Hand-over note after visiting a training provider

They run automation courses in school workshops, own all the equipment and repair it at their own cost. For teaching palletizing they want a three-axis desktop robot arm driven by stepper motors, 400 a year. They aim at €850 each, without controller.

What it must do:
- Carry 0.5 kg, tool included, and set it down 300 mm from the swing axis, anywhere from bench level to 100 mm above it.
- Keep the tool level in every position.
- Swing through at least 240° at 90°/s; move the two arm joints at 60°/s.
- Return to a spot within 1 mm.
- Hold pens and suction stems of 5 to 7 mm.

What it meets:
- Their benches have four M10 holes, 112 mm by 84 mm apart. The arm is bolted down from above.
- Their controller supplies 24 V and has three stepper drivers, no more. Each takes a 4-way JST XH plug.
- Between courses the arm is unbolted and put in a locker 300 mm long, 250 mm wide and 310 mm high. One teacher carries several, so 3.5 kg is the limit.

How it is treated: dry classrooms, some dust, a few hours a day. Students will drive the tool into the bench or a fixture and leave the motors pushing. That must not damage the arm. When a motor does fail, their technician wants to change it within an hour, with hand tools.

On our side: we are a small sheet-metal and machining workshop. There is no money for moulds or casting dies, and two fitters do all the assembly by hand.

# The design

Three demands shape this arm: the tool stays level, the controller has only three drivers, and students will stall it. I work with three load cases: 0.5 kg with the arm stretched, a waist swing with that load, and a blocked tool with both arm drives pushing.

**Two motors at the shoulder, none beyond it**

A wrist motor would need a fourth driver, so a linkage must level the tool. That leaves the place of the forearm's motor. At the elbow, its 0.56 kg hangs 135 mm out. At 300 mm reach the shoulder would then carry 1.5 N m for the payload (0.5 × 9.81 × 0.3), 0.7 for that motor and about 0.8 for the links, 3.0 N m in all.

I put both motors on the shoulder line instead, one each side. The left one turns a 32 mm crank, and a 135 mm rod takes its motion to the forearm's tail. This parallelogram keeps the forearm's moment off the shoulder drive. With estimated link masses the shoulder carries 0.79 kg × 9.81 × 0.135 = 1.05 N m plus 0.2 for the upper arm, so 1.2 N m. The forearm drive carries about 1.0.

A NEMA 17 motor with 0.55 N m of holding torque gives perhaps half of that while moving. Through 5:1 at 90 % that is 1.24 N m, with nothing to spare. Through 10:1 it is about 2.45 N m, or 1.5 at the current limit below, and 60°/s asks only 100 rpm of the motor. Strain-wave reducers would have less play, but three of them would take most of the €850. I buy 36 mm planetary gearmotors.

The links are 135 and 160 mm. Opened to 150° they span 285 mm, and the tool sits 56.5 mm beyond the wrist: 341 mm. Near the bench the shoulder's 85° limit leaves about 315 mm. Folded, the elbow lobe tops out at 105 + 141 + 30 = 276 mm.

Two more parallelograms level the tool. A post on the turntable anchors a 135 mm rod, which holds a triangle on the elbow pin; a 160 mm rod goes on to the wrist. The triangle's arms are angled so that the levers never fall below 34 sin 25° = 14 mm at the rear and 28 sin 40° = 18 mm at the front.

**A waist that fits under the shoulder**

A waist motor on the turntable's tail would need a belt and a second shaft. I stand it on the waist axis, shaft down, between the brackets. The turntable's top is at 23 mm, and a 31 mm gearbox with a 34 mm motor reaches 88 mm. The upper arm's 15 mm boss needs about 2 mm above that, which sets the shoulder at 105 mm.

Payload and arm tip the waist with about 2.4 N m. The gearbox's own bearings sit within 31 mm, so the tool would show their play at least elevenfold. A 50 × 66 × 8 four-point bearing takes weight and tilt instead. Two bearings on nearly one axis would fight, so the shaft's hub is tied to the base by a 1 mm spring steel plate, stiff in torsion and soft sideways. The hub is slit and clamped, so the key does not rock at reversals.

The waist drive gives 0.26 × 0.5 × 10 × 0.9 = 1.17 N m. Reaching 90°/s in a quarter of a second with about 0.08 kg m² takes 0.5 N m.

**When the tool is blocked**

The gearboxes are good for 4 N m. At the drive rod's shortest lever, 32 sin 25° = 13.5 mm, that makes 296 N. Its 5 × 13 × 4 bearings bear 430 N, and an 8 × 3 mm aluminium strip 135 mm long buckles at about 670 N. A 2 mm strip would go at 200 N.

The levelling side is worse. With the forearm plumb, the arms just off their stop at 26° and both drives pushing with 4 N m, the tool would press with 119 N. Times 56.5 mm, over the 18 mm lever, that would put about 370 N into the front rod, and on that stop, caught at the clamp's tip, up to 550 N. I therefore limit the drivers' current at shoulder and forearm to 60 %, which holds both drives to 3.0 N m and this rod to about 410 N. At 160 mm long and 8 mm wide it would buckle at 480 N, so it is 12 mm wide and stands 720 N. The triangle takes both rods' forces, so it runs on a larger 6 × 19 × 6 bearing.

Stops take the end loads off the rods: a peg on the crank in a slot of the left arm plate, a ledge on the post, and a tab and lug in the waist. They do not cover every pose: with the upper arm upright, only the controller stops the forearm at 10° above level. Lost steps could drive it on past 50°, where the front lever is nil, so the crank needs a fixed stop just beyond 10°. The axes are homed on these stops at reduced current.

**Flat plates, a few turned and milled pieces**

At 400 a year without dies, the price favours laser-cut 6061 sheet. Arm plates, rods and triangle are all 3 mm and flat. Bearing seats are bored afterwards, 0.01 mm under size. The forearm's plates, 20 mm apart, run inside the upper arm's, 30 mm apart, and bought brass standoffs join each pair. Base and turntable are laser-cut and milled; in steel those two alone would add 0.8 kg. The waist housing is turned.

The brackets are milled from solid, because both gearboxes must share one axis; dowels repeat that at assembly. The right gearbox alone places the arm sideways, and the left plate's bearing floats on the crank. The crank is 7075; its stop peg is cut from the same piece and takes 4 / 0.018 = 222 N. The shoulder hub is stainless, with key and set screw. Elbow and wrist turn on 6 mm stainless pins held by clips; the rods' 5 mm pins are riveted in.

The wrist block carries a 5 mm jaw with a slot, and a plate on two posts repeats the slot 20 mm higher. A set screw holds the stem.

**Leads, assembly and repair**

Twelve leads are tied to the post and leave over the turntable's tail in a wrap, ending in three 4-way plugs. A free loop of 0.6 m must follow the swing; the model still ends the leads just behind the wrap. The waist stops prevent winding up.

The waist is built upside down on the turntable and screwed to the base from below. The right bracket follows with its motor and arm plate, then the forearm, then the left side as one unit. That unit slides 10 mm inward on its dowels, so that pin and crank enter their bearings. A 20 mm hole in the turntable comes over each rear bench bolt in turn.

**Check**

- Payload 0.5 kg: held, 1.2 and 1.0 N m against 3.0; to be tested in motion, where the 1.5 that the current limit below leaves is an assumption.
- Reach: met, 341 mm at shoulder height and about 315 mm just off the bench, for 300.
- Level tool: met by the linkage over the whole travel, as its rods match the links' 135 and 160 mm.
- Swing: met, 272° for 240°.
- Speeds: to be tested at that limit, since half the holding torque is my assumption.
- Return within 1 mm: to be tested. At 341 mm that allows 0.17°, and gearbox play at the waist may exceed it. There are no encoders, so lost steps go unnoticed. The program must therefore home the arm before each run and bring the waist slowly to every spot from the same side; if that is not enough, a felt ring between waist ring and turntable, which the model does not have, must drag lightly, so that the gear teeth stay on one side. A low-play gearbox is usually longer, and the waist motor has only 2 mm above it.
- Stems of 5 to 7 mm: met, in 8 mm slots whose set screw reaches a 5 mm stem.
- Bench, 24 V and plugs: met, with four 11 mm holes at 112 × 84 mm and three motors on a 4-way XH plug each.
- Locker: met, 240 × 213 × 276 mm folded, in 300 × 250 × 310.
- Mass: met by estimate, 3.0 kg of 3.5.
- Blocked tool: to be tested. With 4 N m on both drives and the arm folded, a tool caught at the clamp's very tip, 73 mm out, would put about 480 N into the front rod. A long stem that sticks on the bench, 66 mm below the wrist pin, would also pull sideways with 25 N and bring it to about 465 N. On the peg both drives press down together, with about 135 N, and the tip would then put about 550 N into the rod. All three are over its bearings' 430 N, and at full current the motors could also put 5 N m on 4 N m gearboxes. So the drivers' current is limited, at shoulder and forearm to 60 %: 0.55 × 0.6 × 10 × 0.9 = 3.0 N m, which brings the 550 N down to 550 × 3.0 / 4, about 410, but leaves only 1.5 N m for moving. Those 410 N are only 5 % under what the bearings bear, and the 90 % is a guess, so the torque of both arm drives must be measured at a stall and the current set to keep it at 3.0 N m. The drivers are in the buyer's controller and nothing in the arm enforces the limit, so it must be set there before the arm is first driven. Stretched, the arm then pushes outward with about 79 N: a stem must end within 50 mm below the pin to keep the rear rod to 200 N, and at 94 mm that rod sees about 375 N. This tips the post with 34 N m and loads the rear of its two M3 screws with about 1.7 kN, more than their preload. Students will fit long stems, so the post needs a longer foot with its screws further apart.
- Motor change within an hour: to be tested. The left one comes off with its bracket; the right one needs the left side off first, and the waist motor needs the whole arm off above it.
- Price: not costed. Laser-cut plates, bought gearmotors and the missing fourth axis serve it.
- Two fitters: to be timed; 400 a year is about one arm per fitter and working day.

There is no brake. Without power the arm sinks, so the controller must short the shoulder and forearm windings when it cuts the supply. Whether it can, and can limit the current, is still to be asked of the buyer. Only shields keep dust out of the small bearings, and the waist bearing has none, so the felt ring must close the 1 mm gap above it in any case.

Release waits for the post's foot, the crank's stop, the felt ring, the leads' free loop and the buyer's answer, for the measured stall torque, for the tests of payload, speed and return at the limited current, for the test of the motor change, for the timing of the assembly, and for a costing against the €850.

design.py (build123d, millimetres) builds the pieces and their assembly, and ends with product, the parts list, where each made piece names the folder of its shop programs. Its other words: bodies: what moves as one, the first standing still; joins: how the copies of a body hold; joints: a tree, each at 0 in the pose drawn; stops: copies that meet at the end of a range; loops: pins that close a linkage; couples: gears, screws, belts and cables; cables: drawn only; order: each copy with the way it comes from, and how far; show: about six seconds of the product at work; stands: false if it is held, hung or bolted down; mounted: what a wall, door or bench holds; in_place: wound, tied or threaded where it sits; carries: the load of its use; yearly: how many are made in a year; spec: the ratings, loads, sizes and flows of such a product; drives: what moves each axis; tools: tool points with their payload; unit: two parts of one bought reducer or screw. Part 1 of 2:

FILE: design.py
"""Three-axis desktop palletizing arm: three geared steppers on a turntable, three parallelograms, a level tool clamp."""
import math

from build123d import *


def polar(length, angle, origin=(0, 0)):
    return origin[0] + length * math.cos(math.radians(angle)), origin[1] + length * math.sin(math.radians(angle))


def circle_of(diameter, count, first=0):
    return [polar(diameter / 2, first + k * 360 / count) for k in range(count)]


SHOULDER_HEIGHT = 105
UPPER_ARM = 135
FOREARM = 160
FOREARM_DROP = 63.5  # degrees below level, with the arm folded
BASE_TURN = -2
CRANK, TAIL_BEND = 32, 5  # crank and forearm tail; the tail is cranked, so that the drive rod's eye clears the front standoff
REAR_ARM, REAR_ANGLE = 34, 160  # anchor offset and the triangle's rear arm
FRONT_ARM, FRONT_ANGLE = 28, 50  # the triangle's front arm and the wrist's ear
WAIST_RANGE, SHOULDER_RANGE, FOREARM_RANGE = (-136, 136), (-1, 85), (-90, 10)  # from square, from upright, from level
ELBOW_RANGE = (26, 150)  # between the two arms

# Common sizes
PLATE = 3  # arm plates, rods, triangle
EDGE = 0.3  # edge break and lead-in
SLIDE = 0.01  # play of a bearing ring that is pushed home by hand
M3, M3_PITCH, M3_TAP, M3_CLOSE, M3_CLEAR, M3_SINK = 3, 0.5, 2.5, 3.2, 3.4, 6.8  # every screw goes in with medium threadlocker
M4, M4_TAP = 4, 3.3
LOCK_WASHER = (5.6, 3.1, 1)  # DIN 7980 M3
DOWEL, DOWEL_FIT, DOWEL_CLEAR = 3, 3.02, 3.1  # ISO 2338 m6: its press hole, a hole that locates, a hole that only clocks
DOWEL_LENGTH, DOWEL_OUT, DOWEL_HOLE_DEPTH = 8, 3.5, 6
RELIEF = 0.15  # depth of the groove at each shoulder that a bearing meets

# Base
BASE_T, BASE_REAR, BASE_FRONT, BASE_WIDTH, BASE_CORNER = 5, -63, 112, 140, 15
BENCH_HOLE, BENCH_PITCH_X, BENCH_PITCH_Y = 11, 112, 84  # for M10 socket head bolts
WELL_DEPTH, BASE_OPENING = 2.5, 62  # the well pilots the waist seat; the opening lets a driver reach the hub and the gearbox screws

# Waist bearing, 50 x 66 x 8 four-point contact, and its split housing
SLEW_BORE, SLEW_OD, SLEW_WIDTH, SLEW_BALL, SLEW_BALLS = 50, 66, 8, 4, 26
NIP = 0.2  # ring and disc stand this far off, so that their screws, at 0.3 N m, squeeze the bearing's rings
SEAT_OD, SEAT_T, SEAT_DEPTH = 82, 6, 2
RING_OD, RING_T, RING_LIP = 78, 8.3, 62.4  # the lip touches the outer ring only
HOUSING_BORE, RING_DEPTH = SLEW_OD + SLIDE, SLEW_WIDTH - SEAT_DEPTH - NIP
JOURNAL_D, JOURNAL_LENGTH = SLEW_BORE - SLIDE, SLEW_WIDTH - NIP
RING_CIRCLE = 72
RING_SCREWS = circle_of(RING_CIRCLE, 6)
SPINDLE_OD, SPINDLE_BORE, SPINDLE_PILOT, SPINDLE_CIRCLE = 54, 36, 1, 44
DISC_T, DISC_BORE = 3, 32
SPINDLE_SCREWS, DISC_SCREWS = circle_of(SPINDLE_CIRCLE, 4), circle_of(SPINDLE_CIRCLE, 4, 45)
RING_DOWEL, RING_DOWEL_LENGTH, RING_DOWEL_DOWN = polar(RING_CIRCLE / 2, 30), 12, 3  # clocks ring, seat, flex plate and base
TAB_REACH, TAB_HALF = 29.5, 8  # the disc's tab, and half its angle; it ends the waist's range on a lug in the seat
LUG_BORE, LUG_SUNK, LUG_CORNER = 55, 0.5, 1.6

# Waist coupling. A slit hub is clamped on the gearbox shaft and tied to the base by a flex plate, whose two pairs of blades carry the
# torque lengthwise and bend sideways: 0.1 mm of runout between gearbox and waist bearing puts under 5 N on the shaft
FLEX_T, FLEX_OD, FLEX_HOLE, FLEX_BLADE, FLEX_GAP, FLEX_CORNER = 1, 81.5, 9, 1.2, 1.2, 0.5
FLEX_WINDOW, FLEX_FRAME, FLEX_ROOT, FLEX_INSET = 32, 42, 4, 2
WAIST_HUB_D, WAIST_HUB_THREAD, SLIT = 21, 6.5, 1  # the hub passes through the turntable with its gearmotor
WAIST_HUB_SCREWS = circle_of(14.5, 4, 45)
PINCH_AT, PINCH_HEIGHT, PINCH_SEAT, PINCH_WELL = -6.6, 13, 2.7, 5.8  # at 1.5 N m the pinch screw grips with 4 N m, without the key
FLEX_Z = BASE_T - WELL_DEPTH
SEAT_Z = FLEX_Z + FLEX_T
SLEW_Z = SEAT_Z + SEAT_T - SEAT_DEPTH

# Turntable
TABLE_Z, TABLE_T, TABLE_REAR, TABLE_FRONT, TABLE_WIDTH, TABLE_CORNER = 19, 4, -95, 50, 102, 10
TABLE_TOP = TABLE_Z + TABLE_T
TAIL_HOLE_AT = (-86, 18)  # M3, spare, for a tool's hose or cable
BOLT_WAY, BOLT_WAY_ANGLE = 20, 143  # the waist brings this hole over each rear bench hole, for its bolt and socket key
DOWEL_SLIDE = 10  # the left bracket slides this far on its dowels, as its shaft's crank and plate enter the arm
DOWEL_GUIDE, DOWEL_FREE, DOWEL_SLACK = 3.05, 3.5, 1  # a slot that locates its dowel, one that clears its sides, and the short slot's play
SPINDLE_LENGTH = TABLE_Z + SPINDLE_PILOT - SLEW_Z - NIP
AXIS_HEIGHT = SHOULDER_HEIGHT - TABLE_TOP

# Gearmotors: NEMA 17 stepper on a 36 mm planetary gearbox
MOTOR_SIDE, MOTOR_PITCH, CAP_CORNER, STACK_CORNER = 42.3, 31, 4, 6
FRONT_CAP, REAR_CAP = 8, 10
ARM_MOTOR, WAIST_MOTOR = 48, 34  # body lengths
ROTOR_D, ROTOR_SHAFT, REAR_HOLE = 25, 5, 7
TIE_HEAD, TIE_WELL, TIE_SUNK = 5.2, 6.4, 2.6
LEAD_D, LEAD_PITCH, LEAD_DEPTH = 1.4, 1.6, 3
GEARBOX_D, GEARBOX_LENGTH, GEARBOX_FLANGE, GEARBOX_NOSE = 36, 31, 4, 9
RATIO = 10
PILOT_D, PILOT_H, FACE_THREAD = 22, 2, 6
FACE_SCREWS = circle_of(28, 4, 45)
SHAFT_D, SHAFT_LENGTH = 8, 20
SHAFT_STEP_D, SHAFT_STEP = 10, 2.5  # the shaft's shoulder, on which hub or crank seats, clear of the pilot
KEY, KEY_LENGTH, KEY_SUNK, KEYWAY_DEPTH = 3, 16, 1.8, 1.4  # DIN 6885 A 3 x 3 x 16, as the gearmotor is sold
KEY_AT = SHAFT_LENGTH - 1 - KEY_LENGTH / 2

# Motor brackets
BRACKET_WIDTH, BRACKET_T, BRACKET_CROWN, BRACKET_CLIP = 60, 5, 24, 12
BRACKET_INNER, FOOT_LENGTH, FOOT_T = 23.5, 27, 5
RECESS_D, RECESS_DEPTH = 42, 1
FOOT_SCREWS = [(x, reach) for x in (-26, 26) for reach in (9, 22.5)]  # along the bracket, and out from its inner face
FOOT_DOWELS = [(x, BRACKET_T / 2) for x in (-18, 18)]  # they put both gearboxes on one axis
GEARBOX_FACE = BRACKET_INNER + BRACKET_T - RECESS_DEPTH

# Flanged ball bearings: bore, outside, width, flange diameter, flange width
F626, F686, F695, F6802 = (6, 19, 6, 22, 1.5), (6, 13, 5, 15, 1), (5, 13, 4, 15, 1), (15, 24, 5, 26, 1.1)
PRESS = 0.01  # a seat is this much under its bearing, which goes in to its flange with retaining compound
# DIN 6799 clips: groove, outside, thickness
ELBOW_CLIP, LINK_CLIP = (5, 11, 0.7), (4, 9, 0.7)
CLIP_PLAY = 0.05

# Upper arm: x from the line of its pivots, y up from the shoulder
UPPER_GAP = 30
UPPER_REAR, UPPER_FRONT = -49, -1
UPPER_CORNER, UPPER_SLANT = 2, 30  # the rear edge ends this far inside each pivot, and slants away
UPPER_LOBE = (-12, UPPER_ARM + 6, 30)
SHOULDER_LOBE, SHOULDER_BOSS = (-8, 9, 23), 15  # the boss clears the waist motor by 2
UPPER_SLOT_AT, UPPER_SLOT = (-22, 72.5), (64, 16)
UPPER_SCREWS = [*[(-46, 8.5 + 60 * k) for k in range(3)], (-5.5, 34)]
NECK = 4

# Forearm: x from the elbow toward the wrist, y up from that line
FORE_GAP = 20
FORE_LOW, FORE_HIGH = 1.5, 50.5
FORE_TOP_FROM, FORE_TOP_TO, FORE_SLANT = 8, 143, 65
FORE_LOBE, WRIST_LOBE = (0, 8.5, 30), (FOREARM - 3, 7.5, 18)
PIN_BOSS, ELBOW_BOSS = 7, 10  # round a rod pin, and round the elbow
FORE_SLOT_AT, FORE_SLOT = (81.5, 21), (93, 14)
FORE_SCREWS = [*[(10 + 65 * k, 47) for k in range(3)], (75, 6)]
STANDOFF_AF, STANDOFF_THREAD = 5.5, 10

# Shoulder hub and crank
HUB_FLANGE, HUB_FLANGE_T, HUB_BOSS, HUB_CIRCLE = 28, 5, 15, 21
HUB_SCREWS = circle_of(HUB_CIRCLE, 4, 45)
HUB_END = GEARBOX_FACE - SHAFT_STEP
HUB_LENGTH = HUB_END - UPPER_GAP / 2 + HUB_FLANGE_T
WAIST_HUB_LENGTH = TABLE_TOP - SHAFT_STEP - SEAT_Z
SET_SCREW_BACK, SET_SCREW_LENGTH = 4, 4
HUB_SET, CRANK_SET = 90, 120  # from the keyway; with the arm folded both set screws face the front, between plate and bracket
CRANK_BOSS, CRANK_SHOULDER, CRANK_JOURNAL = 10, 17.5, F6802[0] - SLIDE
CRANK_FLOAT = 0.3  # the right gearbox alone sets the arm sideways; the left plate's bearing floats on the crank
CRANK_LENGTH = HUB_END - FORE_GAP / 2
CRANK_STEP = UPPER_GAP / 2 - F6802[4] - FORE_GAP / 2 - CRANK_FLOAT
# A peg on the crank runs in a slot of the left plate and ends the elbow's range, so that no stall on that stop loads the rods
PEG_D, PEG_RADIUS, PEG_LEAD, PEG_BOSS, PEG_PLAY = 5, 18, 35, 3.5, 0.2
PEG_AT, PEG_TOP = polar(PEG_RADIUS, PEG_LEAD), (UPPER_GAP - FORE_GAP) / 2 + PLATE

# Rods and pins. The gearbox's limit, 4 N m, puts 296 N into the drive rod at its shortest lever, 32 sin 25; an F695 bears 430 N.
# With the tool blocked, 3 N m on both arm drives puts up to 410 N into the front rod, which buckles at 720 N
ROD_WIDTH, FRONT_ROD_WIDTH, ROD_EYE, ROD_BLEND = 8, 12, 8.5, 6
ROD_PIN, ROD_PIN_TIP, ROD_FLOAT = F695[0] - SLIDE, 1, 0.3  # each rod finds its own plane within the float
FLANGE_D, FLANGE_T, COLLAR_D, COLLAR_T = 9.5, 0.6, 7, 1  # the flange takes the tilt; its cone ends in a collar for the inner ring
RIVET_D, RIVET_HEAD = 6, 7.6  # the shank is riveted over into a countersink, flush with the back of its plate
ROD_GRIP = COLLAR_T + F695[2] + ROD_FLOAT
TRIANGLE_BOSS = 13.5  # round an F626, which takes both levelling rods' forces and their tilt
PIN_D, PIN_TIP, PIN_BODY, PIN_FLOAT = 6, 2, 8, 0.1
ELBOW_GRIP = UPPER_GAP / 2 - F626[4] + F626[2] + PIN_FLOAT  # from the middle to each clip
WRIST_GRIP = FORE_GAP / 2 - F686[4] + F686[2] + PIN_FLOAT
# A bush in each forearm plate carries the elbow pin, and spaces the plate from the bearings on both its sides
BUSH_D, BUSH_PRESS, BUSH_FLANGE, BUSH_LENGTH = 8, 0.03, 9.5, 3.5
BUSH_BORE = PIN_D + 0.02  # as reamed; pressing the bush in closes it to a push fit on the pin
BUSH_FLANGE_T = (UPPER_GAP - FORE_GAP - PIN_FLOAT) / 2 - PLATE - F626[4]
BUSH_END = FORE_GAP / 2 + PLATE - BUSH_LENGTH
LINK_FACE = F626[4] + PLATE - BUSH_END  # y of the left faces of post, triangle and ear: both levelling rods go on from the left

# Anchor post of the levelling linkage. The upper arm's lowest standoff lands on its ledge, just behind upright.
POST_T, POST_REAR, POST_SHOULDER, POST_NECK = 6, -47, 66, (-39, 78)
POST_SCREWS, POST_THREAD, RIVET_WELL = (-43, -31), 8, 10
POST_DOWEL, LEDGE_T = sum(POST_SCREWS) / 2, 3
POST_LEDGE = AXIS_HEIGHT + Vector(*UPPER_SCREWS[0]).rotate(Axis.Z, -SHOULDER_RANGE[0]).Y - STANDOFF_AF / 2

# Wrist and tool holder, from the wrist pin. The top plate is screwed down hard on its posts and squeezes nothing. A pen or stem of
# 5 to 8 passes both slots and is held in their front ends by a set screw, at 0.3 N m; a threaded stem takes its own nuts on the jaw.
WRIST_WIDTH, WRIST_BOSS = 2 * (PLATE - LINK_FACE), 8
WRIST_PAD = FORE_GAP / 2 - F686[4] - WRIST_WIDTH / 2 - PIN_FLOAT  # meets the left bearing's inner ring, as the pin's collar does the right
WRIST_FACE, WRIST_HEEL, WRIST_FILLET = 25, 11.5, 2.5
EAR_FROM = 11  # the ear is thinned above this height for the rod
JAW_TOP, JAW_T, JAW_TIP = -10, 5, 73
CLAMP_GAP, CLAMP_REAR = 20, 26
CLAMP_POSTS = (31, 68)
SLOT_AT, TOOL_SLOT = sum(CLAMP_POSTS) / 2, (22, 8)
TOOL_AT, TOOL_SCREW_LENGTH = SLOT_AT + (TOOL_SLOT[0] - TOOL_SLOT[1]) / 2, 8  # the set screw enters the jaw's left side

# Loom: the twelve leads are tied to the anchor post's left face, and leave in a clear wrap above the turntable's tail
TIE_AT, TIE_SCREW_LENGTH = (-28.5, 44), 6  # x and z of the tie's screw
CABLE_TIE_BUNDLE, CABLE_TIE_W, CABLE_TIE_T = 6, 3.6, 1.2
CABLE_TIE_HEAD_L, CABLE_TIE_HEAD_W, CABLE_TIE_HEAD_H, CABLE_TIE_HOLE, CABLE_TIE_EYE_T = 6.4, 8.8, 4.6, 4.4, 1.8
LOOM_AT, LOOM_Y, LOOM_ANGLE = (-66, 65.5), 3, 198
SLEEVE_OD, SLEEVE_BORE, SLEEVE_LENGTH = 7, 6.4, 13
PLUG_FROM, PLUG, PLUG_PITCH, PLUG_DEPTH, PLUG_ROW = 27, (12.3, 4.1, 7.75), 2.5, 4, 5.5  # JST XH, 4 ways, one for each motor

# Pivots in the arm's plane, as (x, z)
SHOULDER = (0, SHOULDER_HEIGHT)
ELBOW = (0, SHOULDER_HEIGHT + UPPER_ARM)
WRIST = polar(FOREARM, -FOREARM_DROP, ELBOW)
CRANK_ANGLE = 180 + TAIL_BEND - FOREARM_DROP
CRANK_PIN, TAIL_PIN = polar(CRANK, CRANK_ANGLE, SHOULDER), polar(CRANK, CRANK_ANGLE, ELBOW)
ANCHOR_PIN, REAR_PIN = polar(REAR_ARM, REAR_ANGLE, SHOULDER), polar(REAR_ARM, REAR_ANGLE, ELBOW)
FRONT_PIN, EAR_PIN = polar(FRONT_ARM, FRONT_ANGLE, ELBOW), polar(FRONT_ARM, FRONT_ANGLE, WRIST)

UP = (Align.CENTER, Align.CENTER, Align.MIN)
DOWN = (Align.CENTER, Align.CENTER, Align.MAX)
SHAFT_BORE, KEYWAY_WIDTH = SHAFT_D + 0.02, KEY + 0.01  # both push on by hand; a pinch or set screw then takes up their play


def seat_for(bearing_size):
    return bearing_size[1] - PRESS


def tangent(a, b):
    """Ends of the line that touches circles a and b, each (x, y, radius), on the right of the way from a to b."""
    way = math.degrees(math.atan2(b[1] - a[1], b[0] - a[0]) - math.acos((a[2] - b[2]) / math.dist(a[:2], b[:2])))
    return polar(a[2], way, a), polar(b[2], way, b)


def wrapped(*circles):
    """The outline drawn tight round circles that are listed anticlockwise."""
    sides = [tangent(a, b) for a, b in zip(circles, circles[1:] + circles[:1])]
    with BuildSketch(mode=Mode.PRIVATE) as outline:
        with BuildLine():
            for (start, end), (onward, _) in zip(sides, sides[1:] + sides[:1]):
                side = Line(start, end)
                TangentArc(end, onward, tangent=side % 1)
        make_face()
    return outline.sketch


def corners(sketch, *places):
    """The sketch's corner nearest to each place."""
    return [sketch.vertices().sort_by_distance((*place, 0))[0] for place in places]


def ends(part):
    """The edges of a piece's lowest and highest faces."""
    groups = part.edges().group_by(Axis.Z)
    return groups[0] + groups[-1]


def rounds(part, diameter):
    """The circular edges of one diameter."""
    return part.edges().filter_by(GeomType.CIRCLE).filter_by(lambda edge: abs(edge.radius - diameter / 2) < 1e-4)


def underside(z=0):
    """Turns a hole over, so that it enters from below."""
    return Location((0, 0, z), (180, 0, 0))


def radial(radius, angle, z):
    """A place on a boss's side, from which a hole or screw points at the axis."""
    return Rot(0, 0, angle) * Location((radius, 0, z), (0, 90, 0))


def keyed_bore():
    """The bore for a gearbox shaft, with its DIN 6885 keyway toward +x."""
    with BuildSketch(mode=Mode.PRIVATE) as bore:
        Circle(SHAFT_BORE / 2)
        Rectangle(SHAFT_D / 2 + KEYWAY_DEPTH, KEYWAY_WIDTH, align=(Align.MIN, Align.CENTER))
    return bore.sketch


# ---------------------------------------------------------------- base and waist

BASE_MIDDLE = (BASE_REAR + BASE_FRONT) / 2
WELL_D = SEAT_OD + 0.05


def base_outline():
    with BuildSketch(mode=Mode.PRIVATE) as outline:
        with Locations((BASE_MIDDLE, 0)):
            RectangleRounded(BASE_FRONT - BASE_REAR, BASE_WIDTH, BASE_CORNER)
            with GridLocations(BENCH_PITCH_X, BENCH_PITCH_Y, 2, 2):
                Circle(BENCH_HOLE / 2, mode=Mode.SUBTRACT)
    return outline.sketch


def make_base_plate():
    outline = base_outline()
    with BuildPart() as base:
        extrude(outline, amount=BASE_T)
        with Locations((0, 0, BASE_T)):
            CounterBoreHole(BASE_OPENING / 2, WELL_D / 2, WELL_DEPTH)
        chamfer(ends(base), EDGE)
        with Locations(*[Pos(*at) * underside() for at in RING_SCREWS]):
            CounterSinkHole(M3_CLEAR / 2, M3_SINK / 2, counter_sink_angle=90)
        with Locations(RING_DOWEL):
            Hole(DOWEL_CLEAR / 2)
    return base.part


def flex_outline():
    """Island, frame and rim. Blades along y join the island to the frame, and blades along x the frame to the rim."""
    foot, window, frame, low = FLEX_WINDOW / 2 - FLEX_GAP, FLEX_WINDOW / 2, FLEX_FRAME / 2, (Align.MIN, Align.MIN)
    with BuildSketch(mode=Mode.PRIVATE) as outline:
        Circle(FLEX_OD / 2)
        Circle(BASE_OPENING / 2, mode=Mode.SUBTRACT)
        Rectangle(FLEX_FRAME, FLEX_FRAME)
        Rectangle(FLEX_WINDOW, FLEX_WINDOW, mode=Mode.SUBTRACT)
        Circle(WAIST_HUB_D / 2)
        with PolarLocations(0, 2):
            with Locations((0, -foot)):
                Rectangle(WAIST_HUB_D / 2, foot, align=low)
                Rectangle(window - FLEX_INSET, FLEX_ROOT, align=low)
            with Locations((window - FLEX_INSET - FLEX_BLADE, -foot)):
                Rectangle(FLEX_BLADE, foot + window, align=low)
            with Locations((window + FLEX_INSET, frame + FLEX_GAP + FLEX_BLADE)):
                Rectangle(FLEX_ROOT, FLEX_GAP + FLEX_BLADE, align=(Align.MAX, Align.MAX))
                Rectangle(FLEX_FRAME, FLEX_BLADE, align=(Align.MAX, Align.MAX))
        fillet(outline.vertices().filter_by(lambda v: WAIST_HUB_D / 2 + 1 < math.hypot(v.X, v.Y) < FLEX_OD / 2 - 1 and abs(v.Y) > 1), FLEX_CORNER)
        Circle(FLEX_HOLE / 2, mode=Mode.SUBTRACT)
        with Locations(*WAIST_HUB_SCREWS, *RING_SCREWS, RING_DOWEL):
            Circle(M3_CLEAR / 2, mode=Mode.SUBTRACT)
    return outline.sketch


def make_flex_plate():
    outline = flex_outline()
    with BuildPart() as plate:
        extrude(outline, amount=FLEX_T)
    return plate.part


PINCH_PLACE = Location((PINCH_AT, PINCH_SEAT, PINCH_HEIGHT), (-90, 0, 0))


def make_waist_hub():
    bore = keyed_bore()
    with BuildPart() as hub:
        Cylinder(WAIST_HUB_D / 2, WAIST_HUB_LENGTH, align=UP)
        chamfer(ends(hub), EDGE)
        with Locations((0, 0, WAIST_HUB_LENGTH)):
            CounterSinkHole(SHAFT_BORE / 2, SHAFT_BORE / 2 + EDGE, counter_sink_angle=90)
        extrude(bore, amount=WAIST_HUB_LENGTH, mode=Mode.SUBTRACT)
        with Locations(*[Pos(*at) * underside() for at in WAIST_HUB_SCREWS]):
            Hole(M3 / 2, WAIST_HUB_THREAD)
            Hole(M3_TAP / 2, WAIST_HUB_THREAD + 2)
        with Locations(PINCH_PLACE):
            Cylinder(PINCH_WELL / 2, WAIST_HUB_D, align=UP, mode=Mode.SUBTRACT)
            Hole(M3_CLOSE / 2, PINCH_SEAT)
            Hole(M3 / 2)
        Box(WAIST_HUB_D, SLIT, WAIST_HUB_LENGTH, align=(Align.MAX, Align.CENTER, Align.MIN), mode=Mode.SUBTRACT)
    return hub.part


def tab_way():
    """The room in the seat through which the disc's tab swings; what is left at the rear is the lug."""
    inner, end = LUG_BORE / 2 - 2, WAIST_RANGE[1] + TAB_HALF
    with BuildSketch(mode=Mode.PRIVATE) as way:
        Circle(RING_LIP / 2)
        Circle(inner, mode=Mode.SUBTRACT)
        Polygon((0, 0), polar(SEAT_OD, end), polar(SEAT_OD, -end), align=None, mode=Mode.SUBTRACT)
        fillet(corners(way, polar(RING_LIP / 2, end), polar(RING_LIP / 2, -end)), LUG_CORNER)
    return way.sketch


def make_waist_seat():
    way = tab_way()
    with BuildPart() as seat:
        Cylinder(SEAT_OD / 2, SEAT_T, align=UP)
        chamfer(seat.edges().group_by(Axis.Z)[0], EDGE)
        with Locations((0, 0, SEAT_T)):
            CounterBoreHole(LUG_BORE / 2, HOUSING_BORE / 2, SEAT_DEPTH)
            Hole(RING_LIP / 2, SEAT_DEPTH + LUG_SUNK)
        chamfer(seat.edges().group_by(Axis.Z)[-1], EDGE)
        extrude(way, amount=SEAT_T, mode=Mode.SUBTRACT)
        with Locations(*RING_SCREWS):
            Hole(M3_CLEAR / 2)
        with Locations((*RING_DOWEL, SEAT_T)):
            CounterSinkHole(DOWEL / 2, DOWEL / 2 + EDGE, counter_sink_angle=90)
    return seat.part


def make_waist_ring():
    with BuildPart() as ring:
        Cylinder(RING_OD / 2, RING_T, align=UP)
        with Locations(underside()):
            CounterBoreHole(RING_LIP / 2, HOUSING_BORE / 2, RING_DEPTH)
        chamfer(ring.edges().group_by(Axis.Z)[0], EDGE)
        with Locations(*RING_SCREWS):
            Hole(M3 / 2)
        with Locations(Pos(*RING_DOWEL) * underside()):
            CounterSinkHole(DOWEL_CLEAR / 2, DOWEL_CLEAR / 2 + EDGE, counter_sink_angle=90)
    return ring.part


def make_waist_spindle():
    with BuildPart() as spindle:
        Cylinder(SPINDLE_OD / 2, SPINDLE_LENGTH, align=UP)
        with BuildSketch():
            Circle(SPINDLE_OD / 2)
            Circle(JOURNAL_D / 2, mode=Mode.SUBTRACT)
        extrude(amount=JOURNAL_LENGTH, mode=Mode.SUBTRACT)
        chamfer(ends(spindle), EDGE)
        Hole(SPINDLE_BORE / 2)
        with Locations(*SPINDLE_SCREWS, *DISC_SCREWS):
            Hole(M3 / 2)
    return spindle.part


def disc_outline():
    with BuildSketch(mode=Mode.PRIVATE) as outline:
        Circle(SPINDLE_OD / 2)
        Polygon((0, 0), polar(TAB_REACH, -TAB_HALF), polar(TAB_REACH, TAB_HALF), align=None)
        Circle(DISC_BORE / 2, mode=Mode.SUBTRACT)
    return outline.sketch


def make_clamping_disc():
    outline = disc_outline()
    with BuildPart() as disc:
        extrude(outline, amount=DISC_T)
        with Locations(*[Pos(*at) * underside() for at in DISC_SCREWS]):
            CounterSinkHole(M3_CLEAR / 2, M3_SINK / 2, counter_sink_angle=90)
    return disc.part


FOOT_HOLES = [(x, side * (BRACKET_INNER + reach)) for side in (-1, 1) for x, reach in FOOT_SCREWS]
RIGHT_DOWELS, LEFT_DOWELS = ([(x, side * (BRACKET_INNER + reach)) for x, reach in FOOT_DOWELS] for side in (-1, 1))
*POST_HOLES, POST_DOWEL_AT = [(x, LINK_FACE - POST_T / 2) for x in (*POST_SCREWS, POST_DOWEL)]
DOWEL_HOLES = [RIGHT_DOWELS[0], POST_DOWEL_AT]
SPINDLE_RECESS = SPINDLE_OD + 0.05
PILOT_BORE = PILOT_D + 0.05


def turntable_outline():
    with BuildSketch(mode=Mode.PRIVATE) as outline:
        with Locations(((TABLE_REAR + TABLE_FRONT) / 2, 0)):
            RectangleRounded(TABLE_FRONT - TABLE_REAR, TABLE_WIDTH, TABLE_CORNER)
        with Locations(polar(math.hypot(BASE_MIDDLE - BENCH_PITCH_X / 2, BENCH_PITCH_Y / 2), BOLT_WAY_ANGLE)):
            Circle(BOLT_WAY / 2, mode=Mode.SUBTRACT)
    return outline.sketch


def dowel_slots():
    """Each bracket is set lengthwise by its rear dowel alone, and square by its front one. The left pair slides to its slots' inner ends."""
    with BuildSketch(mode=Mode.PRIVATE) as slots:
        for (x, y), width in zip(LEFT_DOWELS, (DOWEL_GUIDE, DOWEL_FREE)):
            with Locations((x, y + (DOWEL_SLIDE + width - DOWEL_FIT) / 2)):
                SlotCenterToCenter(DOWEL_SLIDE, width, rotation=90)
        with Locations(RIGHT_DOWELS[1]):
            SlotCenterToCenter(DOWEL_SLACK, DOWEL_GUIDE)
    return slots.sketch


def make_turntable():
    outline, slots = turntable_outline(), dowel_slots()
    with BuildPart() as table:
        extrude(outline, amount=TABLE_T)
        with Locations(underside()):
            CounterBoreHole(PILOT_BORE / 2, SPINDLE_RECESS / 2, SPINDLE_PILOT)
        extrude(slots, amount=TABLE_T, mode=Mode.SUBTRACT)
        with Locations(*DOWEL_HOLES):
            Hole(DOWEL_FIT / 2)
        chamfer(table.edges().group_by(Axis.Z)[-1], EDGE)
        chamfer(table.edges().group_by(Axis.Z)[0].filter_by(lambda edge: edge.length > DOWEL_SLIDE + 1), EDGE)
        with Locations(*[(*at, TABLE_T) for at in SPINDLE_SCREWS], *[Pos(*at) * underside() for at in POST_HOLES]):
            CounterSinkHole(M3_CLEAR / 2, M3_SINK / 2, counter_sink_angle=90)
        with Locations(*FACE_SCREWS):
            Hole(M3_CLEAR / 2)
        with Locations(*FOOT_HOLES, TAIL_HOLE_AT):
            Hole(M3 / 2)
    return table.part


def bracket_outline(hand):
    """The upright about the shoulder axis; hand is the side of its clipped corner."""
    half = BRACKET_WIDTH / 2
    points = [(-half, -AXIS_HEIGHT), (half, -AXIS_HEIGHT), (half, BRACKET_CROWN - BRACKET_CLIP), (half - BRACKET_CLIP, BRACKET_CROWN), (-half, BRACKET_CROWN)]
    return [(hand * x, y) for x, y in points][::hand]


def make_right_bracket():
    with BuildPart() as bracket:
        with BuildSketch():
            Polygon(*bracket_outline(1), align=None)
        extrude(amount=BRACKET_T)
        with Locations((0, -AXIS_HEIGHT)):
            Box(BRACKET_WIDTH, FOOT_T, FOOT_LENGTH, align=(Align.CENTER, Align.MIN, Align.MIN))
        with Locations((0, 0, BRACKET_T)):
            CounterBoreHole(PILOT_BORE / 2, RECESS_D / 2, RECESS_DEPTH)
        chamfer([rounds(bracket, d).sort_by(Axis.Z)[-1] for d in (RECESS_D, PILOT_BORE)], EDGE)
        with Locations(*FACE_SCREWS):
            Hole(M3_CLEAR / 2)
        with Locations(*[Location((x, FOOT_T - AXIS_HEIGHT, reach), (-90, 0, 0)) for x, reach in FOOT_SCREWS]):
            Hole(M3_CLEAR / 2, FOOT_T)
        with Locations(*[Location((x, -AXIS_HEIGHT, reach), (90, 0, 0)) for x, reach in FOOT_DOWELS]):
            CounterSinkHole(DOWEL / 2, DOWEL / 2 + EDGE, DOWEL_HOLE_DEPTH, 90)
    return bracket.part


def make_left_bracket():
    right = make_right_bracket()
    with BuildPart() as bracket:
        add(right)
        mirror(about=Plane.YZ, mode=Mode.REPLACE)
    return bracket.part


POST_PIN, POST_TIE = ((x, z - TABLE_TOP) for x, z in (ANCHOR_PIN, TIE_AT))


def post_outline(sole=0):
    rear, front = POST_PIN[0] - PIN_BOSS, POST_PIN[0] + PIN_BOSS
    with BuildSketch(mode=Mode.PRIVATE) as outline:
        with BuildLine():
            Polyline((rear, POST_PIN[1]), (rear, POST_LEDGE), (POST_REAR, POST_LEDGE), (POST_REAR, POST_LEDGE - LEDGE_T), POST_NECK,
                     (POST_REAR, POST_SHOULDER), (POST_REAR, sole), (front, sole), (front, POST_PIN[1]))
            CenterArc(POST_PIN, PIN_BOSS, 0, 180)
        make_face()
        fillet(corners(outline, POST_NECK, (rear, POST_LEDGE)), NECK / 2)
    return outline.sketch


def make_anchor_post():
    """Its sole is milled square in the same set-up as the pin's hole."""
    outline = post_outline()
    with BuildPart() as post:
        extrude(outline, amount=POST_T)
        with Locations((*POST_PIN, POST_T)):
            Hole(RIVET_WELL / 2, POST_T - PLATE)
        with Locations((*POST_PIN, PLATE)):
            CounterSinkHole(RIVET_D / 2, RIVET_HEAD / 2, counter_sink_angle=90)
        with Locations(*[Location((x, 0, POST_T / 2), (90, 0, 0)) for x in POST_SCREWS]):
            Hole(M3 / 2, POST_THREAD)
            Hole(M3_TAP / 2, POST_THREAD + 2)
        with Locations(Location((POST_DOWEL, 0, POST_T / 2), (90, 0, 0))):
            CounterSinkHole(DOWEL / 2, DOWEL / 2 + EDGE, DOWEL_HOLE_DEPTH, 90)
        with Locations(POST_TIE):
            Hole(M4 / 2)
    return post.part


# ---------------------------------------------------------------- arms and linkage

def upper_arm_outline():
    run = 1 / math.tan(math.radians(UPPER_SLANT))
    top = UPPER_ARM - UPPER_CORNER
    heel = (UPPER_REAR + (UPPER_CORNER + SHOULDER_BOSS) * run, -SHOULDER_BOSS)
    with BuildSketch(mode=Mode.PRIVATE) as outline:
        Polygon((UPPER_REAR, UPPER_CORNER), heel, (UPPER_FRONT, heel[1]), (UPPER_FRONT, UPPER_LOBE[1]),
                (UPPER_REAR + (UPPER_LOBE[1] - top) * run, UPPER_LOBE[1]), (UPPER_REAR, top), align=None)
        add(wrapped((0, 0, SHOULDER_BOSS), SHOULDER_LOBE))
        with Locations(UPPER_LOBE[:2]):
            Circle(UPPER_LOBE[2])
        fillet(corners(outline, heel, (UPPER_FRONT, SHOULDER_LOBE[1] + SHOULDER_LOBE[2]), (UPPER_FRONT, UPPER_LOBE[1] - UPPER_LOBE[2]),
                       (UPPER_LOBE[0] - UPPER_LOBE[2], UPPER_LOBE[1])), NECK)
        with Locations(UPPER_SLOT_AT):
            SlotOverall(*UPPER_SLOT, rotation=90, mode=Mode.SUBTRACT)
    return outline.sketch


def upper_arm_plate(shoulder_bore, screws):
    outline = upper_arm_outline()
    with BuildPart() as plate:
        extrude(outline, amount=PLATE)
        Hole(shoulder_bore / 2)
        with Locations((0, UPPER_ARM)):
            Hole(seat_for(F626) / 2)
        chamfer(ends(plate), EDGE)
        with Locations(*screws):
            Hole(M3_CLOSE / 2)
    return plate.part


HUB_PILOT = HUB_BOSS + 0.05


def make_right_upper_arm_plate():
    return upper_arm_plate(HUB_PILOT, UPPER_SCREWS + HUB_SCREWS)


def peg_slot(width=PEG_D + 2 * PEG_PLAY):
    first, last = (90 + between + TAIL_BEND - PEG_LEAD for between in ELBOW_RANGE)
    short = math.degrees(PEG_PLAY / PEG_RADIUS)
    with BuildSketch(mode=Mode.PRIVATE) as slot:
        with BuildLine(mode=Mode.PRIVATE):
            way = CenterArc((0, 0), PEG_RADIUS, first + short, last - first - 2 * short)
        SlotArc(way, width)
    return slot.sketch


def make_left_upper_arm_plate():
    blank, slot = upper_arm_plate(seat_for(F6802), UPPER_SCREWS), peg_slot()
    with BuildPart() as plate:
        add(blank)
        extrude(slot, amount=PLATE, mode=Mode.SUBTRACT)
    return plate.part


TAIL = polar(CRANK, 180 + TAIL_BEND)


def forearm_outline():
    rear, front = (FORE_TOP_FROM, FORE_HIGH), (FORE_TOP_TO, FORE_HIGH)
    lobe_top = (FORE_LOBE[0], FORE_LOBE[1] + FORE_LOBE[2])
    with BuildSketch(mode=Mode.PRIVATE) as outline:
        with Locations(FORE_LOBE[:2]):
            Circle(FORE_LOBE[2])
        split(bisect_by=Plane((0, FORE_LOW, 0), z_dir=(0, 1, 0)))
        Polygon((0, FORE_LOW), (WRIST_LOBE[0], FORE_LOW), tangent(WRIST_LOBE, (*front, 0))[0], front, rear, polar(-FORE_LOBE[2], FORE_SLANT, rear), align=None)
        with Locations(WRIST_LOBE[:2]):
            Circle(WRIST_LOBE[2])
        add(wrapped((*TAIL, PIN_BOSS), (0, 0, ELBOW_BOSS)))
        fillet(corners(outline, lobe_top, (ELBOW_BOSS, FORE_LOW), (WRIST_LOBE[0] - WRIST_LOBE[2], FORE_LOW)), NECK)
        fillet(corners(outline, (-FORE_LOBE[2], TAIL[1] + PIN_BOSS)), NECK / 2)
        with Locations(FORE_SLOT_AT):
            SlotOverall(*FORE_SLOT, mode=Mode.SUBTRACT)
    return outline.sketch


FORE_BORES = [(TAIL, RIVET_D), ((0, 0), BUSH_D), ((FOREARM, 0), seat_for(F686))]


def make_forearm_plate():
    outline = forearm_outline()
    with BuildPart() as plate:
        extrude(outline, amount=PLATE)
        for at, bore in FORE_BORES:
            with Locations(at):
                Hole(bore / 2)
        chamfer(ends(plate), EDGE)
        with Locations(Pos(*TAIL) * underside()):
            CounterSinkHole(RIVET_D / 2, RIVET_HEAD / 2, counter_sink_angle=90)
        with Locations(*FORE_SCREWS):
            Hole(M3_CLOSE / 2)
    return plate.part


def rod_outline(length, width):
    with BuildSketch(mode=Mode.PRIVATE) as outline:
        Rectangle(length, width, align=(Align.MIN, Align.CENTER))
        with Locations((0, 0), (length, 0)):
            Circle(ROD_EYE)
        fillet(outline.vertices().filter_by(lambda v: abs(abs(v.Y) - width / 2) < 1e-4), ROD_BLEND)
    return outline.sketch


def rod(length, width=ROD_WIDTH):
    outline = rod_outline(length, width)
    with BuildPart() as bar:
        extrude(outline, amount=PLATE)
        with Locations((0, 0), (length, 0)):
            Hole(seat_for(F695) / 2)
        chamfer(rounds(bar, seat_for(F695)), EDGE)
    return bar.part


def make_upright_rod():
    return rod(UPPER_ARM)


def make_front_rod():
    return rod(FOREARM, FRONT_ROD_WIDTH)


TRIANGLE_PINS = [polar(FRONT_ARM, FRONT_ANGLE), polar(REAR_ARM, REAR_ANGLE)]
TRIANGLE_BORES = [((0, 0), seat_for(F626)), *[(at, RIVET_D) for at in TRIANGLE_PINS]]


def triangle_outline():
    return wrapped((0, 0, TRIANGLE_BOSS), *[(*at, PIN_BOSS) for at in TRIANGLE_PINS])


def make_triangle():
    outline = triangle_outline()
    with BuildPart() as triangle:
        extrude(outline, amount=PLATE)
        for at, bore in TRIANGLE_BORES:
            with Locations(at):
                Hole(bore / 2)
        chamfer(rounds(triangle, seat_for(F626)) + rounds(triangle, RIVET_D), EDGE)
        with Locations(*[(*at, PLATE) for at in TRIANGLE_PINS]):
            CounterSinkHole(RIVET_D / 2, RIVET_HEAD / 2, counter_sink_angle=90)
    return triangle.part


def make_hub():
    bore = keyed_bore()
    with BuildPart() as hub:
        Cylinder(HUB_FLANGE / 2, HUB_FLANGE_T, align=UP)
        Cylinder(HUB_BOSS / 2, HUB_LENGTH, align=UP)
        chamfer(ends(hub), EDGE)
        with Locations((0, 0, HUB_LENGTH)):
            CounterSinkHole(SHAFT_BORE / 2, SHAFT_BORE / 2 + EDGE, counter_sink_angle=90)
        extrude(bore, amount=HUB_LENGTH, mode=Mode.SUBTRACT)
        with Locations(*HUB_SCREWS):
            Hole(M3 / 2)
        with Locations(radial(HUB_BOSS / 2, HUB_SET, HUB_LENGTH - SET_SCREW_BACK)):
            Hole(M3 / 2, HUB_BOSS / 2)
    return hub.part


def crank_outline():
    return wrapped((0, 0, CRANK_BOSS), (CRANK, 0, PIN_BOSS), (*PEG_AT, PEG_BOSS))


def make_crank():
    outline, bore = crank_outline(), keyed_bore()
    with BuildPart() as crank:
        extrude(outline, amount=PLATE)
        with Locations(PEG_AT):
            Cylinder(PEG_D / 2, PEG_TOP, align=UP)
        chamfer(crank.edges().group_by(Axis.Z)[-1], EDGE)
        Cylinder(CRANK_SHOULDER / 2, CRANK_STEP, align=UP)
        Cylinder(CRANK_JOURNAL / 2, CRANK_LENGTH, align=UP)
        chamfer(crank.edges().group_by(Axis.Z)[-1], EDGE)
        with Locations((0, 0, CRANK_LENGTH)):
            CounterSinkHole(SHAFT_BORE / 2, SHAFT_BORE / 2 + EDGE, counter_sink_angle=90)
        extrude(bore, amount=CRANK_LENGTH, mode=Mode.SUBTRACT)
        with Locations((CRANK, 0, PLATE)):
            CounterSinkHole(RIVET_D / 2, RIVET_HEAD / 2, counter_sink_angle=90)
        with Locations(Pos(CRANK, 0) * underside()):
            CounterSinkHole(RIVET_D / 2, RIVET_D / 2 + EDGE, counter_sink_angle=90)
        with Locations(radial(CRANK_JOURNAL / 2, CRANK_SET, CRANK_LENGTH - SET_SCREW_BACK)):
            Hole(M3 / 2, CRANK_JOURNAL / 2)
    return crank.part


EAR = polar(FRONT_ARM, FRONT_ANGLE)
EAR_FACE = WRIST_WIDTH - PLATE
TOOL_SCREW_AT = (TOOL_AT, JAW_TOP - JAW_T / 2)


def wrist_outline():
    ear = (*EAR, WRIST_FACE - EAR[0])
    leave, land = tangent(ear, (0, 0, WRIST_BOSS))
    sole = JAW_TOP - JAW_T
    with BuildSketch(mode=Mode.PRIVATE) as outline:
        with BuildLine():
            Polyline((0, -WRIST_BOSS), (WRIST_HEEL, -WRIST_BOSS), (WRIST_HEEL, sole), (JAW_TIP, sole), (JAW_TIP, JAW_TOP), (WRIST_FACE, JAW_TOP), (WRIST_FACE, EAR[1]))
            TangentArc((WRIST_FACE, EAR[1]), leave, tangent=(0, 1))
            back = Line(leave, land)
            TangentArc(land, (0, -WRIST_BOSS), tangent=back % 1)
        make_face()
        fillet(corners(outline, (WRIST_HEEL, -WRIST_BOSS), (WRIST_FACE, JAW_TOP)), WRIST_FILLET)
    return outline.sketch


def make_wrist():
    outline = wrist_outline()
    with BuildPart() as wrist:
        extrude(outline, amount=WRIST_WIDTH)
        Cylinder(PIN_BODY / 2, WRIST_PAD, align=DOWN)
        with Locations((0, EAR_FROM)):
            Box(2 * WRIST_FACE, FRONT_ARM, EAR_FACE, align=(Align.CENTER, Align.MIN, Align.MIN), mode=Mode.SUBTRACT)
        with Locations((0, 0, WRIST_WIDTH)):
            CounterSinkHole(PIN_D / 2, PIN_D / 2 + EDGE, counter_sink_angle=90)
        with Locations((*EAR, WRIST_WIDTH)):
            CounterSinkHole(RIVET_D / 2, RIVET_HEAD / 2, counter_sink_angle=90)
        with Locations(Pos(*EAR) * underside(EAR_FACE)):
            CounterSinkHole(RIVET_D / 2, RIVET_D / 2 + EDGE, counter_sink_angle=90)
        with BuildSketch(Plane.XZ.offset(-JAW_TOP)):
            with Locations((SLOT_AT, WRIST_WIDTH / 2)):
                SlotOverall(*TOOL_SLOT)
            with Locations(*[(x, WRIST_WIDTH / 2) for x in CLAMP_POSTS]):
                Circle(M3_CLOSE / 2)
        extrude(amount=JAW_T, mode=Mode.SUBTRACT)
        with Locations(Pos(*TOOL_SCREW_AT) * underside()):
            Hole(M3 / 2, WRIST_WIDTH / 2)
    return wrist.part


def make_clamp_plate():
    with BuildPart() as plate:
        with BuildSketch():
            with Locations((CLAMP_REAR, 0)):
                Rectangle(JAW_TIP - CLAMP_REAR, WRIST_WIDTH, align=(Align.MIN, Align.CENTER))
            with Locations((SLOT_AT, 0)):
                SlotOverall(*TOOL_SLOT, mode=Mode.SUBTRACT)
            with Locations(*[(x, 0) for x in CLAMP_POSTS]):
                Circle(M3_CLEAR / 2, mode=Mode.SUBTRACT)
        extrude(amount=PLATE)
    return plate.part


ELBOW_BODY = (PIN_FLOAT - BUSH_END, BUSH_END - F626[2])  # from the left bush to the triangle's bearing
WRIST_COLLAR = (WRIST_WIDTH / 2, FORE_GAP / 2 - F686[4])


def pivot_pin(grip, clip, body):
    """A pin about its middle, z to the right: two journals beside a thicker body, and a clip groove at each end of its grip."""
    groove = clip[2] + CLIP_PLAY
    with BuildPart() as pin:
        Cylinder((PIN_D - SLIDE) / 2, 2 * (grip + PIN_TIP))
        chamfer(ends(pin), EDGE)
        with Locations((0, 0, body[0])):
            Cylinder(PIN_BODY / 2, body[1] - body[0], align=UP)
        for bottom, heights in ((clip[0], (grip, -grip - groove)), (PIN_D - 2 * RELIEF, (body[1], body[0] - groove))):
            with BuildSketch(*[Plane.XY.offset(z) for z in heights]):
                Circle(PIN_D)
                Circle(bottom / 2, mode=Mode.SUBTRACT)
            extrude(amount=groove, mode=Mode.SUBTRACT)
    return pin.part


def make_elbow_pin():
    return pivot_pin(ELBOW_GRIP, ELBOW_CLIP, ELBOW_BODY)


def make_wrist_pin():
    return pivot_pin(WRIST_GRIP, LINK_CLIP, WRIST_COLLAR)


ROD_GROOVE = LINK_CLIP[2] + CLIP_PLAY
ROD_PIN_TOP = ROD_GRIP + ROD_GROOVE + ROD_PIN_TIP
RIVET_SHANK = RIVET_D - SLIDE


def rod_pin_blank(shank):
    """The pin as turned; its flange seats on z = 0."""
    with BuildPart() as pin:
        Cylinder(ROD_PIN / 2, ROD_PIN_TOP, align=UP)
        chamfer(pin.edges().group_by(Axis.Z)[-1], EDGE)
        Cylinder(RIVET_SHANK / 2, shank, align=DOWN)
        Cylinder(FLANGE_D / 2, FLANGE_T, align=UP)
        with Locations((0, 0, FLANGE_T)):
            Cone(FLANGE_D / 2, COLLAR_D / 2, COLLAR_T - FLANGE_T, align=UP)
        for bottom, z in ((ROD_PIN - 2 * RELIEF, COLLAR_T), (LINK_CLIP[0], ROD_GRIP)):
            with BuildSketch(Plane.XY.offset(z)):
                Circle(ROD_PIN)
                Circle(bottom / 2, mode=Mode.SUBTRACT)
            extrude(amount=ROD_GROOVE, mode=Mode.SUBTRACT)
    return pin.part


def make_rod_pin():
    blank = rod_pin_blank(PLATE)
    with BuildPart() as pin:
        add(blank)
        with Locations((0, 0, -PLATE)):
            Cone(RIVET_HEAD / 2, RIVET_SHANK / 2, (RIVET_HEAD - RIVET_SHANK) / 2, align=UP)
    return pin.part


def make_elbow_bush():
    """Its flange seats on z = 0."""
    with BuildPart() as bush:
        Cylinder((BUSH_D + BUSH_PRESS) / 2, BUSH_LENGTH, align=UP)
        Cylinder(BUSH_FLANGE / 2, BUSH_FLANGE_T, align=DOWN)
        Hole(BUSH_BORE / 2)
        chamfer(bush.edges().group_by(Axis.Z)[-1], EDGE)
    return bush.part


# ---------------------------------------------------------------- bought parts

def motor_section(corner):
    with BuildSketch(mode=Mode.PRIVATE) as section:
        Rectangle(MOTOR_SIDE, MOTOR_SIDE)
        chamfer(section.vertices(), corner)
        fillet(section.vertices(), 2)
    return section.sketch


TIE_PLACES = circle_of(MOTOR_PITCH * math.sqrt(2), 4, 45)
CARRIER_D, CARRIER_FROM, CARRIER_TO = 28, -GEARBOX_NOSE - 1, -GEARBOX_LENGTH + GEARBOX_FLANGE + 1  # the planet stages
SUN_D, SUN_DEPTH, RUNNING_GAP = 7, 7, 0.1


def make_gearbox():
    """The mounting face lies on z = 0 and the shaft points to +z, as for every part of a gearmotor."""
    flange = motor_section(CAP_CORNER)
    with BuildPart() as box:
        for top, length in ((0, GEARBOX_NOSE), (-GEARBOX_NOSE, GEARBOX_LENGTH - GEARBOX_NOSE)):
            with BuildPart():
                with Locations((0, 0, top)):
                    Cylinder(GEARBOX_D / 2, length, align=DOWN)
                chamfer(edges().filter_by(GeomType.CIRCLE), EDGE)
        extrude(flange.moved(Pos(0, 0, -GEARBOX_LENGTH)), amount=GEARBOX_FLANGE)
        Cylinder(PILOT_D / 2, PILOT_H, align=UP)
        chamfer(box.edges().group_by(Axis.Z)[-1], EDGE)
        Hole((SHAFT_STEP_D + RUNNING_GAP) / 2)
        with Locations((0, 0, CARRIER_FROM + RUNNING_GAP)):
            Cylinder(CARRIER_D / 2 + 1, CARRIER_FROM - CARRIER_TO + 1, align=DOWN, mode=Mode.SUBTRACT)
        with Locations(*FACE_SCREWS):
            Hole(M3 / 2, FACE_THREAD)
    return box.part

def make_output_shaft():
    with BuildPart() as shaft:
        with Locations((0, 0, CARRIER_FROM)):
            Cylinder(SHAFT_D / 2, SHAFT_LENGTH - CARRIER_FROM, align=UP)
            Cylinder(SHAFT_STEP_D / 2, SHAFT_STEP - CARRIER_FROM, align=UP)
            Cylinder(CARRIER_D / 2, CARRIER_FROM - CARRIER_TO, align=DOWN)
        chamfer(shaft.edges().group_by(Axis.Z)[-1], 0.5)
        with Locations(underside(CARRIER_TO)):
            Hole(SUN_D / 2 + 0.5, SUN_DEPTH + 0.5)
        with BuildSketch(Plane.YZ.offset(SHAFT_D / 2 - KEY_SUNK)):
            with Locations((0, KEY_AT)):
                SlotOverall(KEY_LENGTH, KEY, rotation=90)
        extrude(amount=KEY, mode=Mode.SUBTRACT)
    return shaft.part


def make_key():
    with BuildPart() as key:
        with BuildSketch():
            SlotOverall(KEY_LENGTH, KEY)
        extrude(amount=KEY)
        chamfer(ends(key), 0.2)
    return key.part


def make_front_cap():
    section = motor_section(CAP_CORNER)
    with BuildPart() as cap:
        extrude(section.moved(Pos(0, 0, -GEARBOX_LENGTH)), amount=-FRONT_CAP)
        chamfer(ends(cap), EDGE)
        with Locations((0, 0, -GEARBOX_LENGTH)):
            Hole((ROTOR_SHAFT + RUNNING_GAP) / 2)
            with Locations(*TIE_PLACES):
                Hole(M3 / 2)
    return cap.part


def make_stator(length):
    section = motor_section(STACK_CORNER)
    with BuildPart() as stator:
        extrude(section.moved(Pos(0, 0, -GEARBOX_LENGTH - FRONT_CAP)), amount=FRONT_CAP + REAR_CAP - length)
        with Locations((0, 0, -GEARBOX_LENGTH - FRONT_CAP)):
            Hole(ROTOR_D / 2 + 0.25)
            with Locations(*TIE_PLACES):
                Hole(M3_CLOSE / 2)
    return stator.part


def lead_exit(length):
    """Where the four leads leave the rear cap, on its -y side."""
    return 0, LEAD_DEPTH - MOTOR_SIDE / 2, REAR_CAP / 2 - GEARBOX_LENGTH - length


def make_rear_cap(length):
    section, rear = motor_section(CAP_CORNER), -GEARBOX_LENGTH - length
    with BuildPart() as cap:
        extrude(section.moved(Pos(0, 0, rear)), amount=REAR_CAP)
        with Locations(underside(rear)):
            CounterBoreHole((ROTOR_SHAFT + RUNNING_GAP) / 2, REAR_HOLE / 2, 3)
            with Locations(*TIE_PLACES):
                CounterBoreHole(M3_CLOSE / 2, TIE_WELL / 2, TIE_SUNK)
        chamfer(cap.edges().group_by(Axis.Z)[0], 0.4)
        with Locations(lead_exit(length)):
            Box(5 * LEAD_PITCH, LEAD_DEPTH, 2 * LEAD_PITCH, align=(Align.CENTER, Align.MAX, Align.CENTER), mode=Mode.SUBTRACT)
    return cap.part


def make_rotor(length):
    tail = 1.5 - GEARBOX_LENGTH - length
    with BuildPart() as rotor:
        with Locations((0, 0, tail)):
            Cylinder(ROTOR_SHAFT / 2, CARRIER_TO - tail, align=UP)
        chamfer(rotor.edges().group_by(Axis.Z)[0], 0.5)
        with Locations((0, 0, -GEARBOX_LENGTH - FRONT_CAP - RUNNING_GAP)):
            Cylinder(ROTOR_D / 2, length - FRONT_CAP - REAR_CAP - 2 * RUNNING_GAP, align=DOWN)
        with Locations((0, 0, CARRIER_TO)):
            Cylinder(SUN_D / 2, SUN_DEPTH, align=UP)
        with Locations(underside(tail)):
            CounterSinkHole(0.6, 1.2, 2.5, counter_sink_angle=60)
    return rotor.part


def make_tie_screw(length):
    """A cross-head screw from the rear cap through the stack into the front cap; its head bears on z = 0."""
    with BuildPart() as screw:
        Cylinder(TIE_HEAD / 2, 2.2, align=UP)
        fillet(screw.edges().group_by(Axis.Z)[-1], 1)
        Cylinder(M3 / 2, length - TIE_SUNK - FRONT_CAP / 2, align=DOWN)
        with BuildSketch(Plane.XY.offset(0.7)):
            Rectangle(3.2, 0.8)
            Rectangle(0.8, 3.2)
            RegularPolygon(1.1, 4)
        extrude(amount=2, mode=Mode.SUBTRACT)
    return screw.part


def hex_socket(across, top):
    with BuildSketch(Plane.XY.offset(top), mode=Mode.PRIVATE) as socket:
        RegularPolygon(across / 2, 6, major_radius=False)
    return socket.sketch


def make_cap_screw(length):
    socket = hex_socket(2.5, 3)
    with BuildPart() as screw:
        Cylinder(2.75, 3, align=UP)
        Cylinder(M3 / 2, length, align=DOWN)
        chamfer(ends(screw), EDGE)
        extrude(socket, amount=-1.6, mode=Mode.SUBTRACT)
    return screw.part


BUTTON_HEADS = {M3: (5.7, 1.65, 2), M4: (7.6, 2.2, 2.5)}  # ISO 7380: across, high, socket


def make_button_screw(length, thread=M3):
    across, high, key = BUTTON_HEADS[thread]
    socket, crown, rim = hex_socket(key, high), (0.65 * key, high), (across / 2, EDGE)
    with BuildPart() as screw:
        with BuildSketch(Plane.XZ):
            with BuildLine():
                Polyline(crown, (0, high), (0, -length), (thread / 2 - EDGE, -length), (thread / 2, EDGE - length), (thread / 2, 0), (across / 2, 0), rim)
                RadiusArc(rim, crown, -thread)
            make_face()
        revolve(axis=Axis.Z)
        extrude(socket, amount=-2 * high / 3, mode=Mode.SUBTRACT)
    return screw.part


def make_countersunk_screw(length):
    socket = hex_socket(2, 0)
    with BuildPart() as screw:
        Cylinder(M3 / 2, length, align=DOWN)
        chamfer(screw.edges().group_by(Axis.Z)[0], EDGE)
        Cone(M3 / 2, 3.36, 1.86, align=DOWN)
        extrude(socket, amount=-1.3, mode=Mode.SUBTRACT)
    return screw.part


def make_set_screw(length):
    socket = hex_socket(1.5, 0)
    with BuildPart() as screw:
        Cylinder(M3 / 2, length, align=DOWN)
        chamfer(screw.edges().group_by(Axis.Z)[0], EDGE)
        extrude(socket, amount=-1.5, mode=Mode.SUBTRACT)
    return screw.part


def make_dowel(length):
    with BuildPart() as dowel:
        Cylinder(DOWEL / 2, length, align=UP)
        chamfer(ends(dowel), EDGE)
    return dowel.part


def make_lock_washer():
    outside, bore, thickness = LOCK_WASHER
    with BuildPart() as washer:
        with BuildSketch():
            Circle(outside / 2)
            Circle(bore / 2, mode=Mode.SUBTRACT)
            Rectangle(outside, EDGE, align=(Align.MIN, Align.CENTER), mode=Mode.SUBTRACT)
        extrude(amount=thickness)
    return washer.part


def make_standoff(length):
    with BuildPart() as standoff:
        Cylinder(0.59 * STANDOFF_AF, length, align=UP)
        chamfer(ends(standoff), 0.4)
        with BuildSketch():
            RegularPolygon(STANDOFF_AF / 2, 6, major_radius=False, rotation=30)
        extrude(amount=length, mode=Mode.INTERSECT)
        with Locations(underside(), (0, 0, length)):
            Hole(M3 / 2, STANDOFF_THREAD)
    return standoff.part


def make_clip(size):
    """DIN 6799, open toward +x."""
    groove, outside, thickness = size
    with BuildPart() as clip:
        with BuildSketch():
            Circle(outside / 2)
            Circle(groove / 2, mode=Mode.SUBTRACT)
            Polygon((0, -0.42 * groove), (0.4 * groove, -0.42 * groove), (outside / 2, -0.55 * groove), (outside / 2, 0.55 * groove),
                    (0.4 * groove, 0.42 * groove), (0, 0.42 * groove), align=None, mode=Mode.SUBTRACT)
            with Locations(*[polar(0.45 * groove, angle) for angle in (-120, 120)]):
                Circle(0.22 * groove, mode=Mode.SUBTRACT)
        extrude(amount=thickness)
    return clip.part


def bearing_lands(size):
    """Diameters of the inner ring's back and of the shields' rim."""
    section = size[1] - size[0]
    return size[0] + 0.3 * section, size[1] - 0.2 * section


def make_inner_ring(size):
    """The flange's seating face lies on z = 0, and the bearing runs through its plate toward +z."""
    with BuildPart() as ring:
        with Locations((0, 0, -size[4])):
            Cylinder(bearing_lands(size)[0] / 2, size[2], align=UP)
        Hole(size[0] / 2)
    return ring.part


def make_outer_ring(size):
    _, outside, width, flange, flange_t = size
    back, rim = bearing_lands(size)
    with BuildPart() as ring:
        Cylinder(outside / 2, width - flange_t, align=UP)
        chamfer(ring.edges().group_by(Axis.Z)[-1], 0.15)
        Cylinder(flange / 2, flange_t, align=DOWN)
        with Locations(underside(-flange_t), (0, 0, width - flange_t)):
            CounterBoreHole(back / 2 + 0.05, rim / 2, 0.25)
    return ring.part


SLEW_PITCH = (SLEW_BORE + SLEW_OD) / 2


def slew_ring(bore, outside):
    with BuildPart() as ring:
        with BuildSketch(Plane.XZ) as section:
            with Locations(((bore + outside) / 4, SLEW_WIDTH / 2)):
                Rectangle((outside - bore) / 2, SLEW_WIDTH)
            chamfer(section.vertices(), EDGE)
            with Locations((SLEW_PITCH / 2, SLEW_WIDTH / 2)):
                Circle(0.52 * SLEW_BALL, mode=Mode.SUBTRACT)
        revolve(axis=Axis.Z)
    return ring.part


def make_slew_outer_ring():
    return slew_ring(SLEW_PITCH + 0.6 * SLEW_BALL, SLEW_OD)


def make_slew_inner_ring():
    return slew_ring(SLEW_BORE, SLEW_PITCH - 0.6 * SLEW_BALL)


def make_slew_balls():
    with BuildPart() as balls:
        with BuildSketch(Plane.XZ):
            with Locations((SLEW_PITCH / 2, SLEW_WIDTH / 2 + 0.2 * SLEW_BALL)):
                Rectangle(0.35 * SLEW_BALL, 0.8 * SLEW_BALL)
        revolve(axis=Axis.Z)
        with Locations((0, 0, SLEW_WIDTH / 2)):
            with PolarLocations(SLEW_PITCH / 2, SLEW_BALLS):
                Sphere(SLEW_BALL / 2)
    return balls.part


TIE_STAND = (CABLE_TIE_BUNDLE + CABLE_TIE_T + CABLE_TIE_HEAD_L) / 2  # from the bundle's axis to the wall
TIE_REACH = CABLE_TIE_BUNDLE / 2 + CABLE_TIE_HEAD_H + CABLE_TIE_HOLE  # and along the wall to the screw
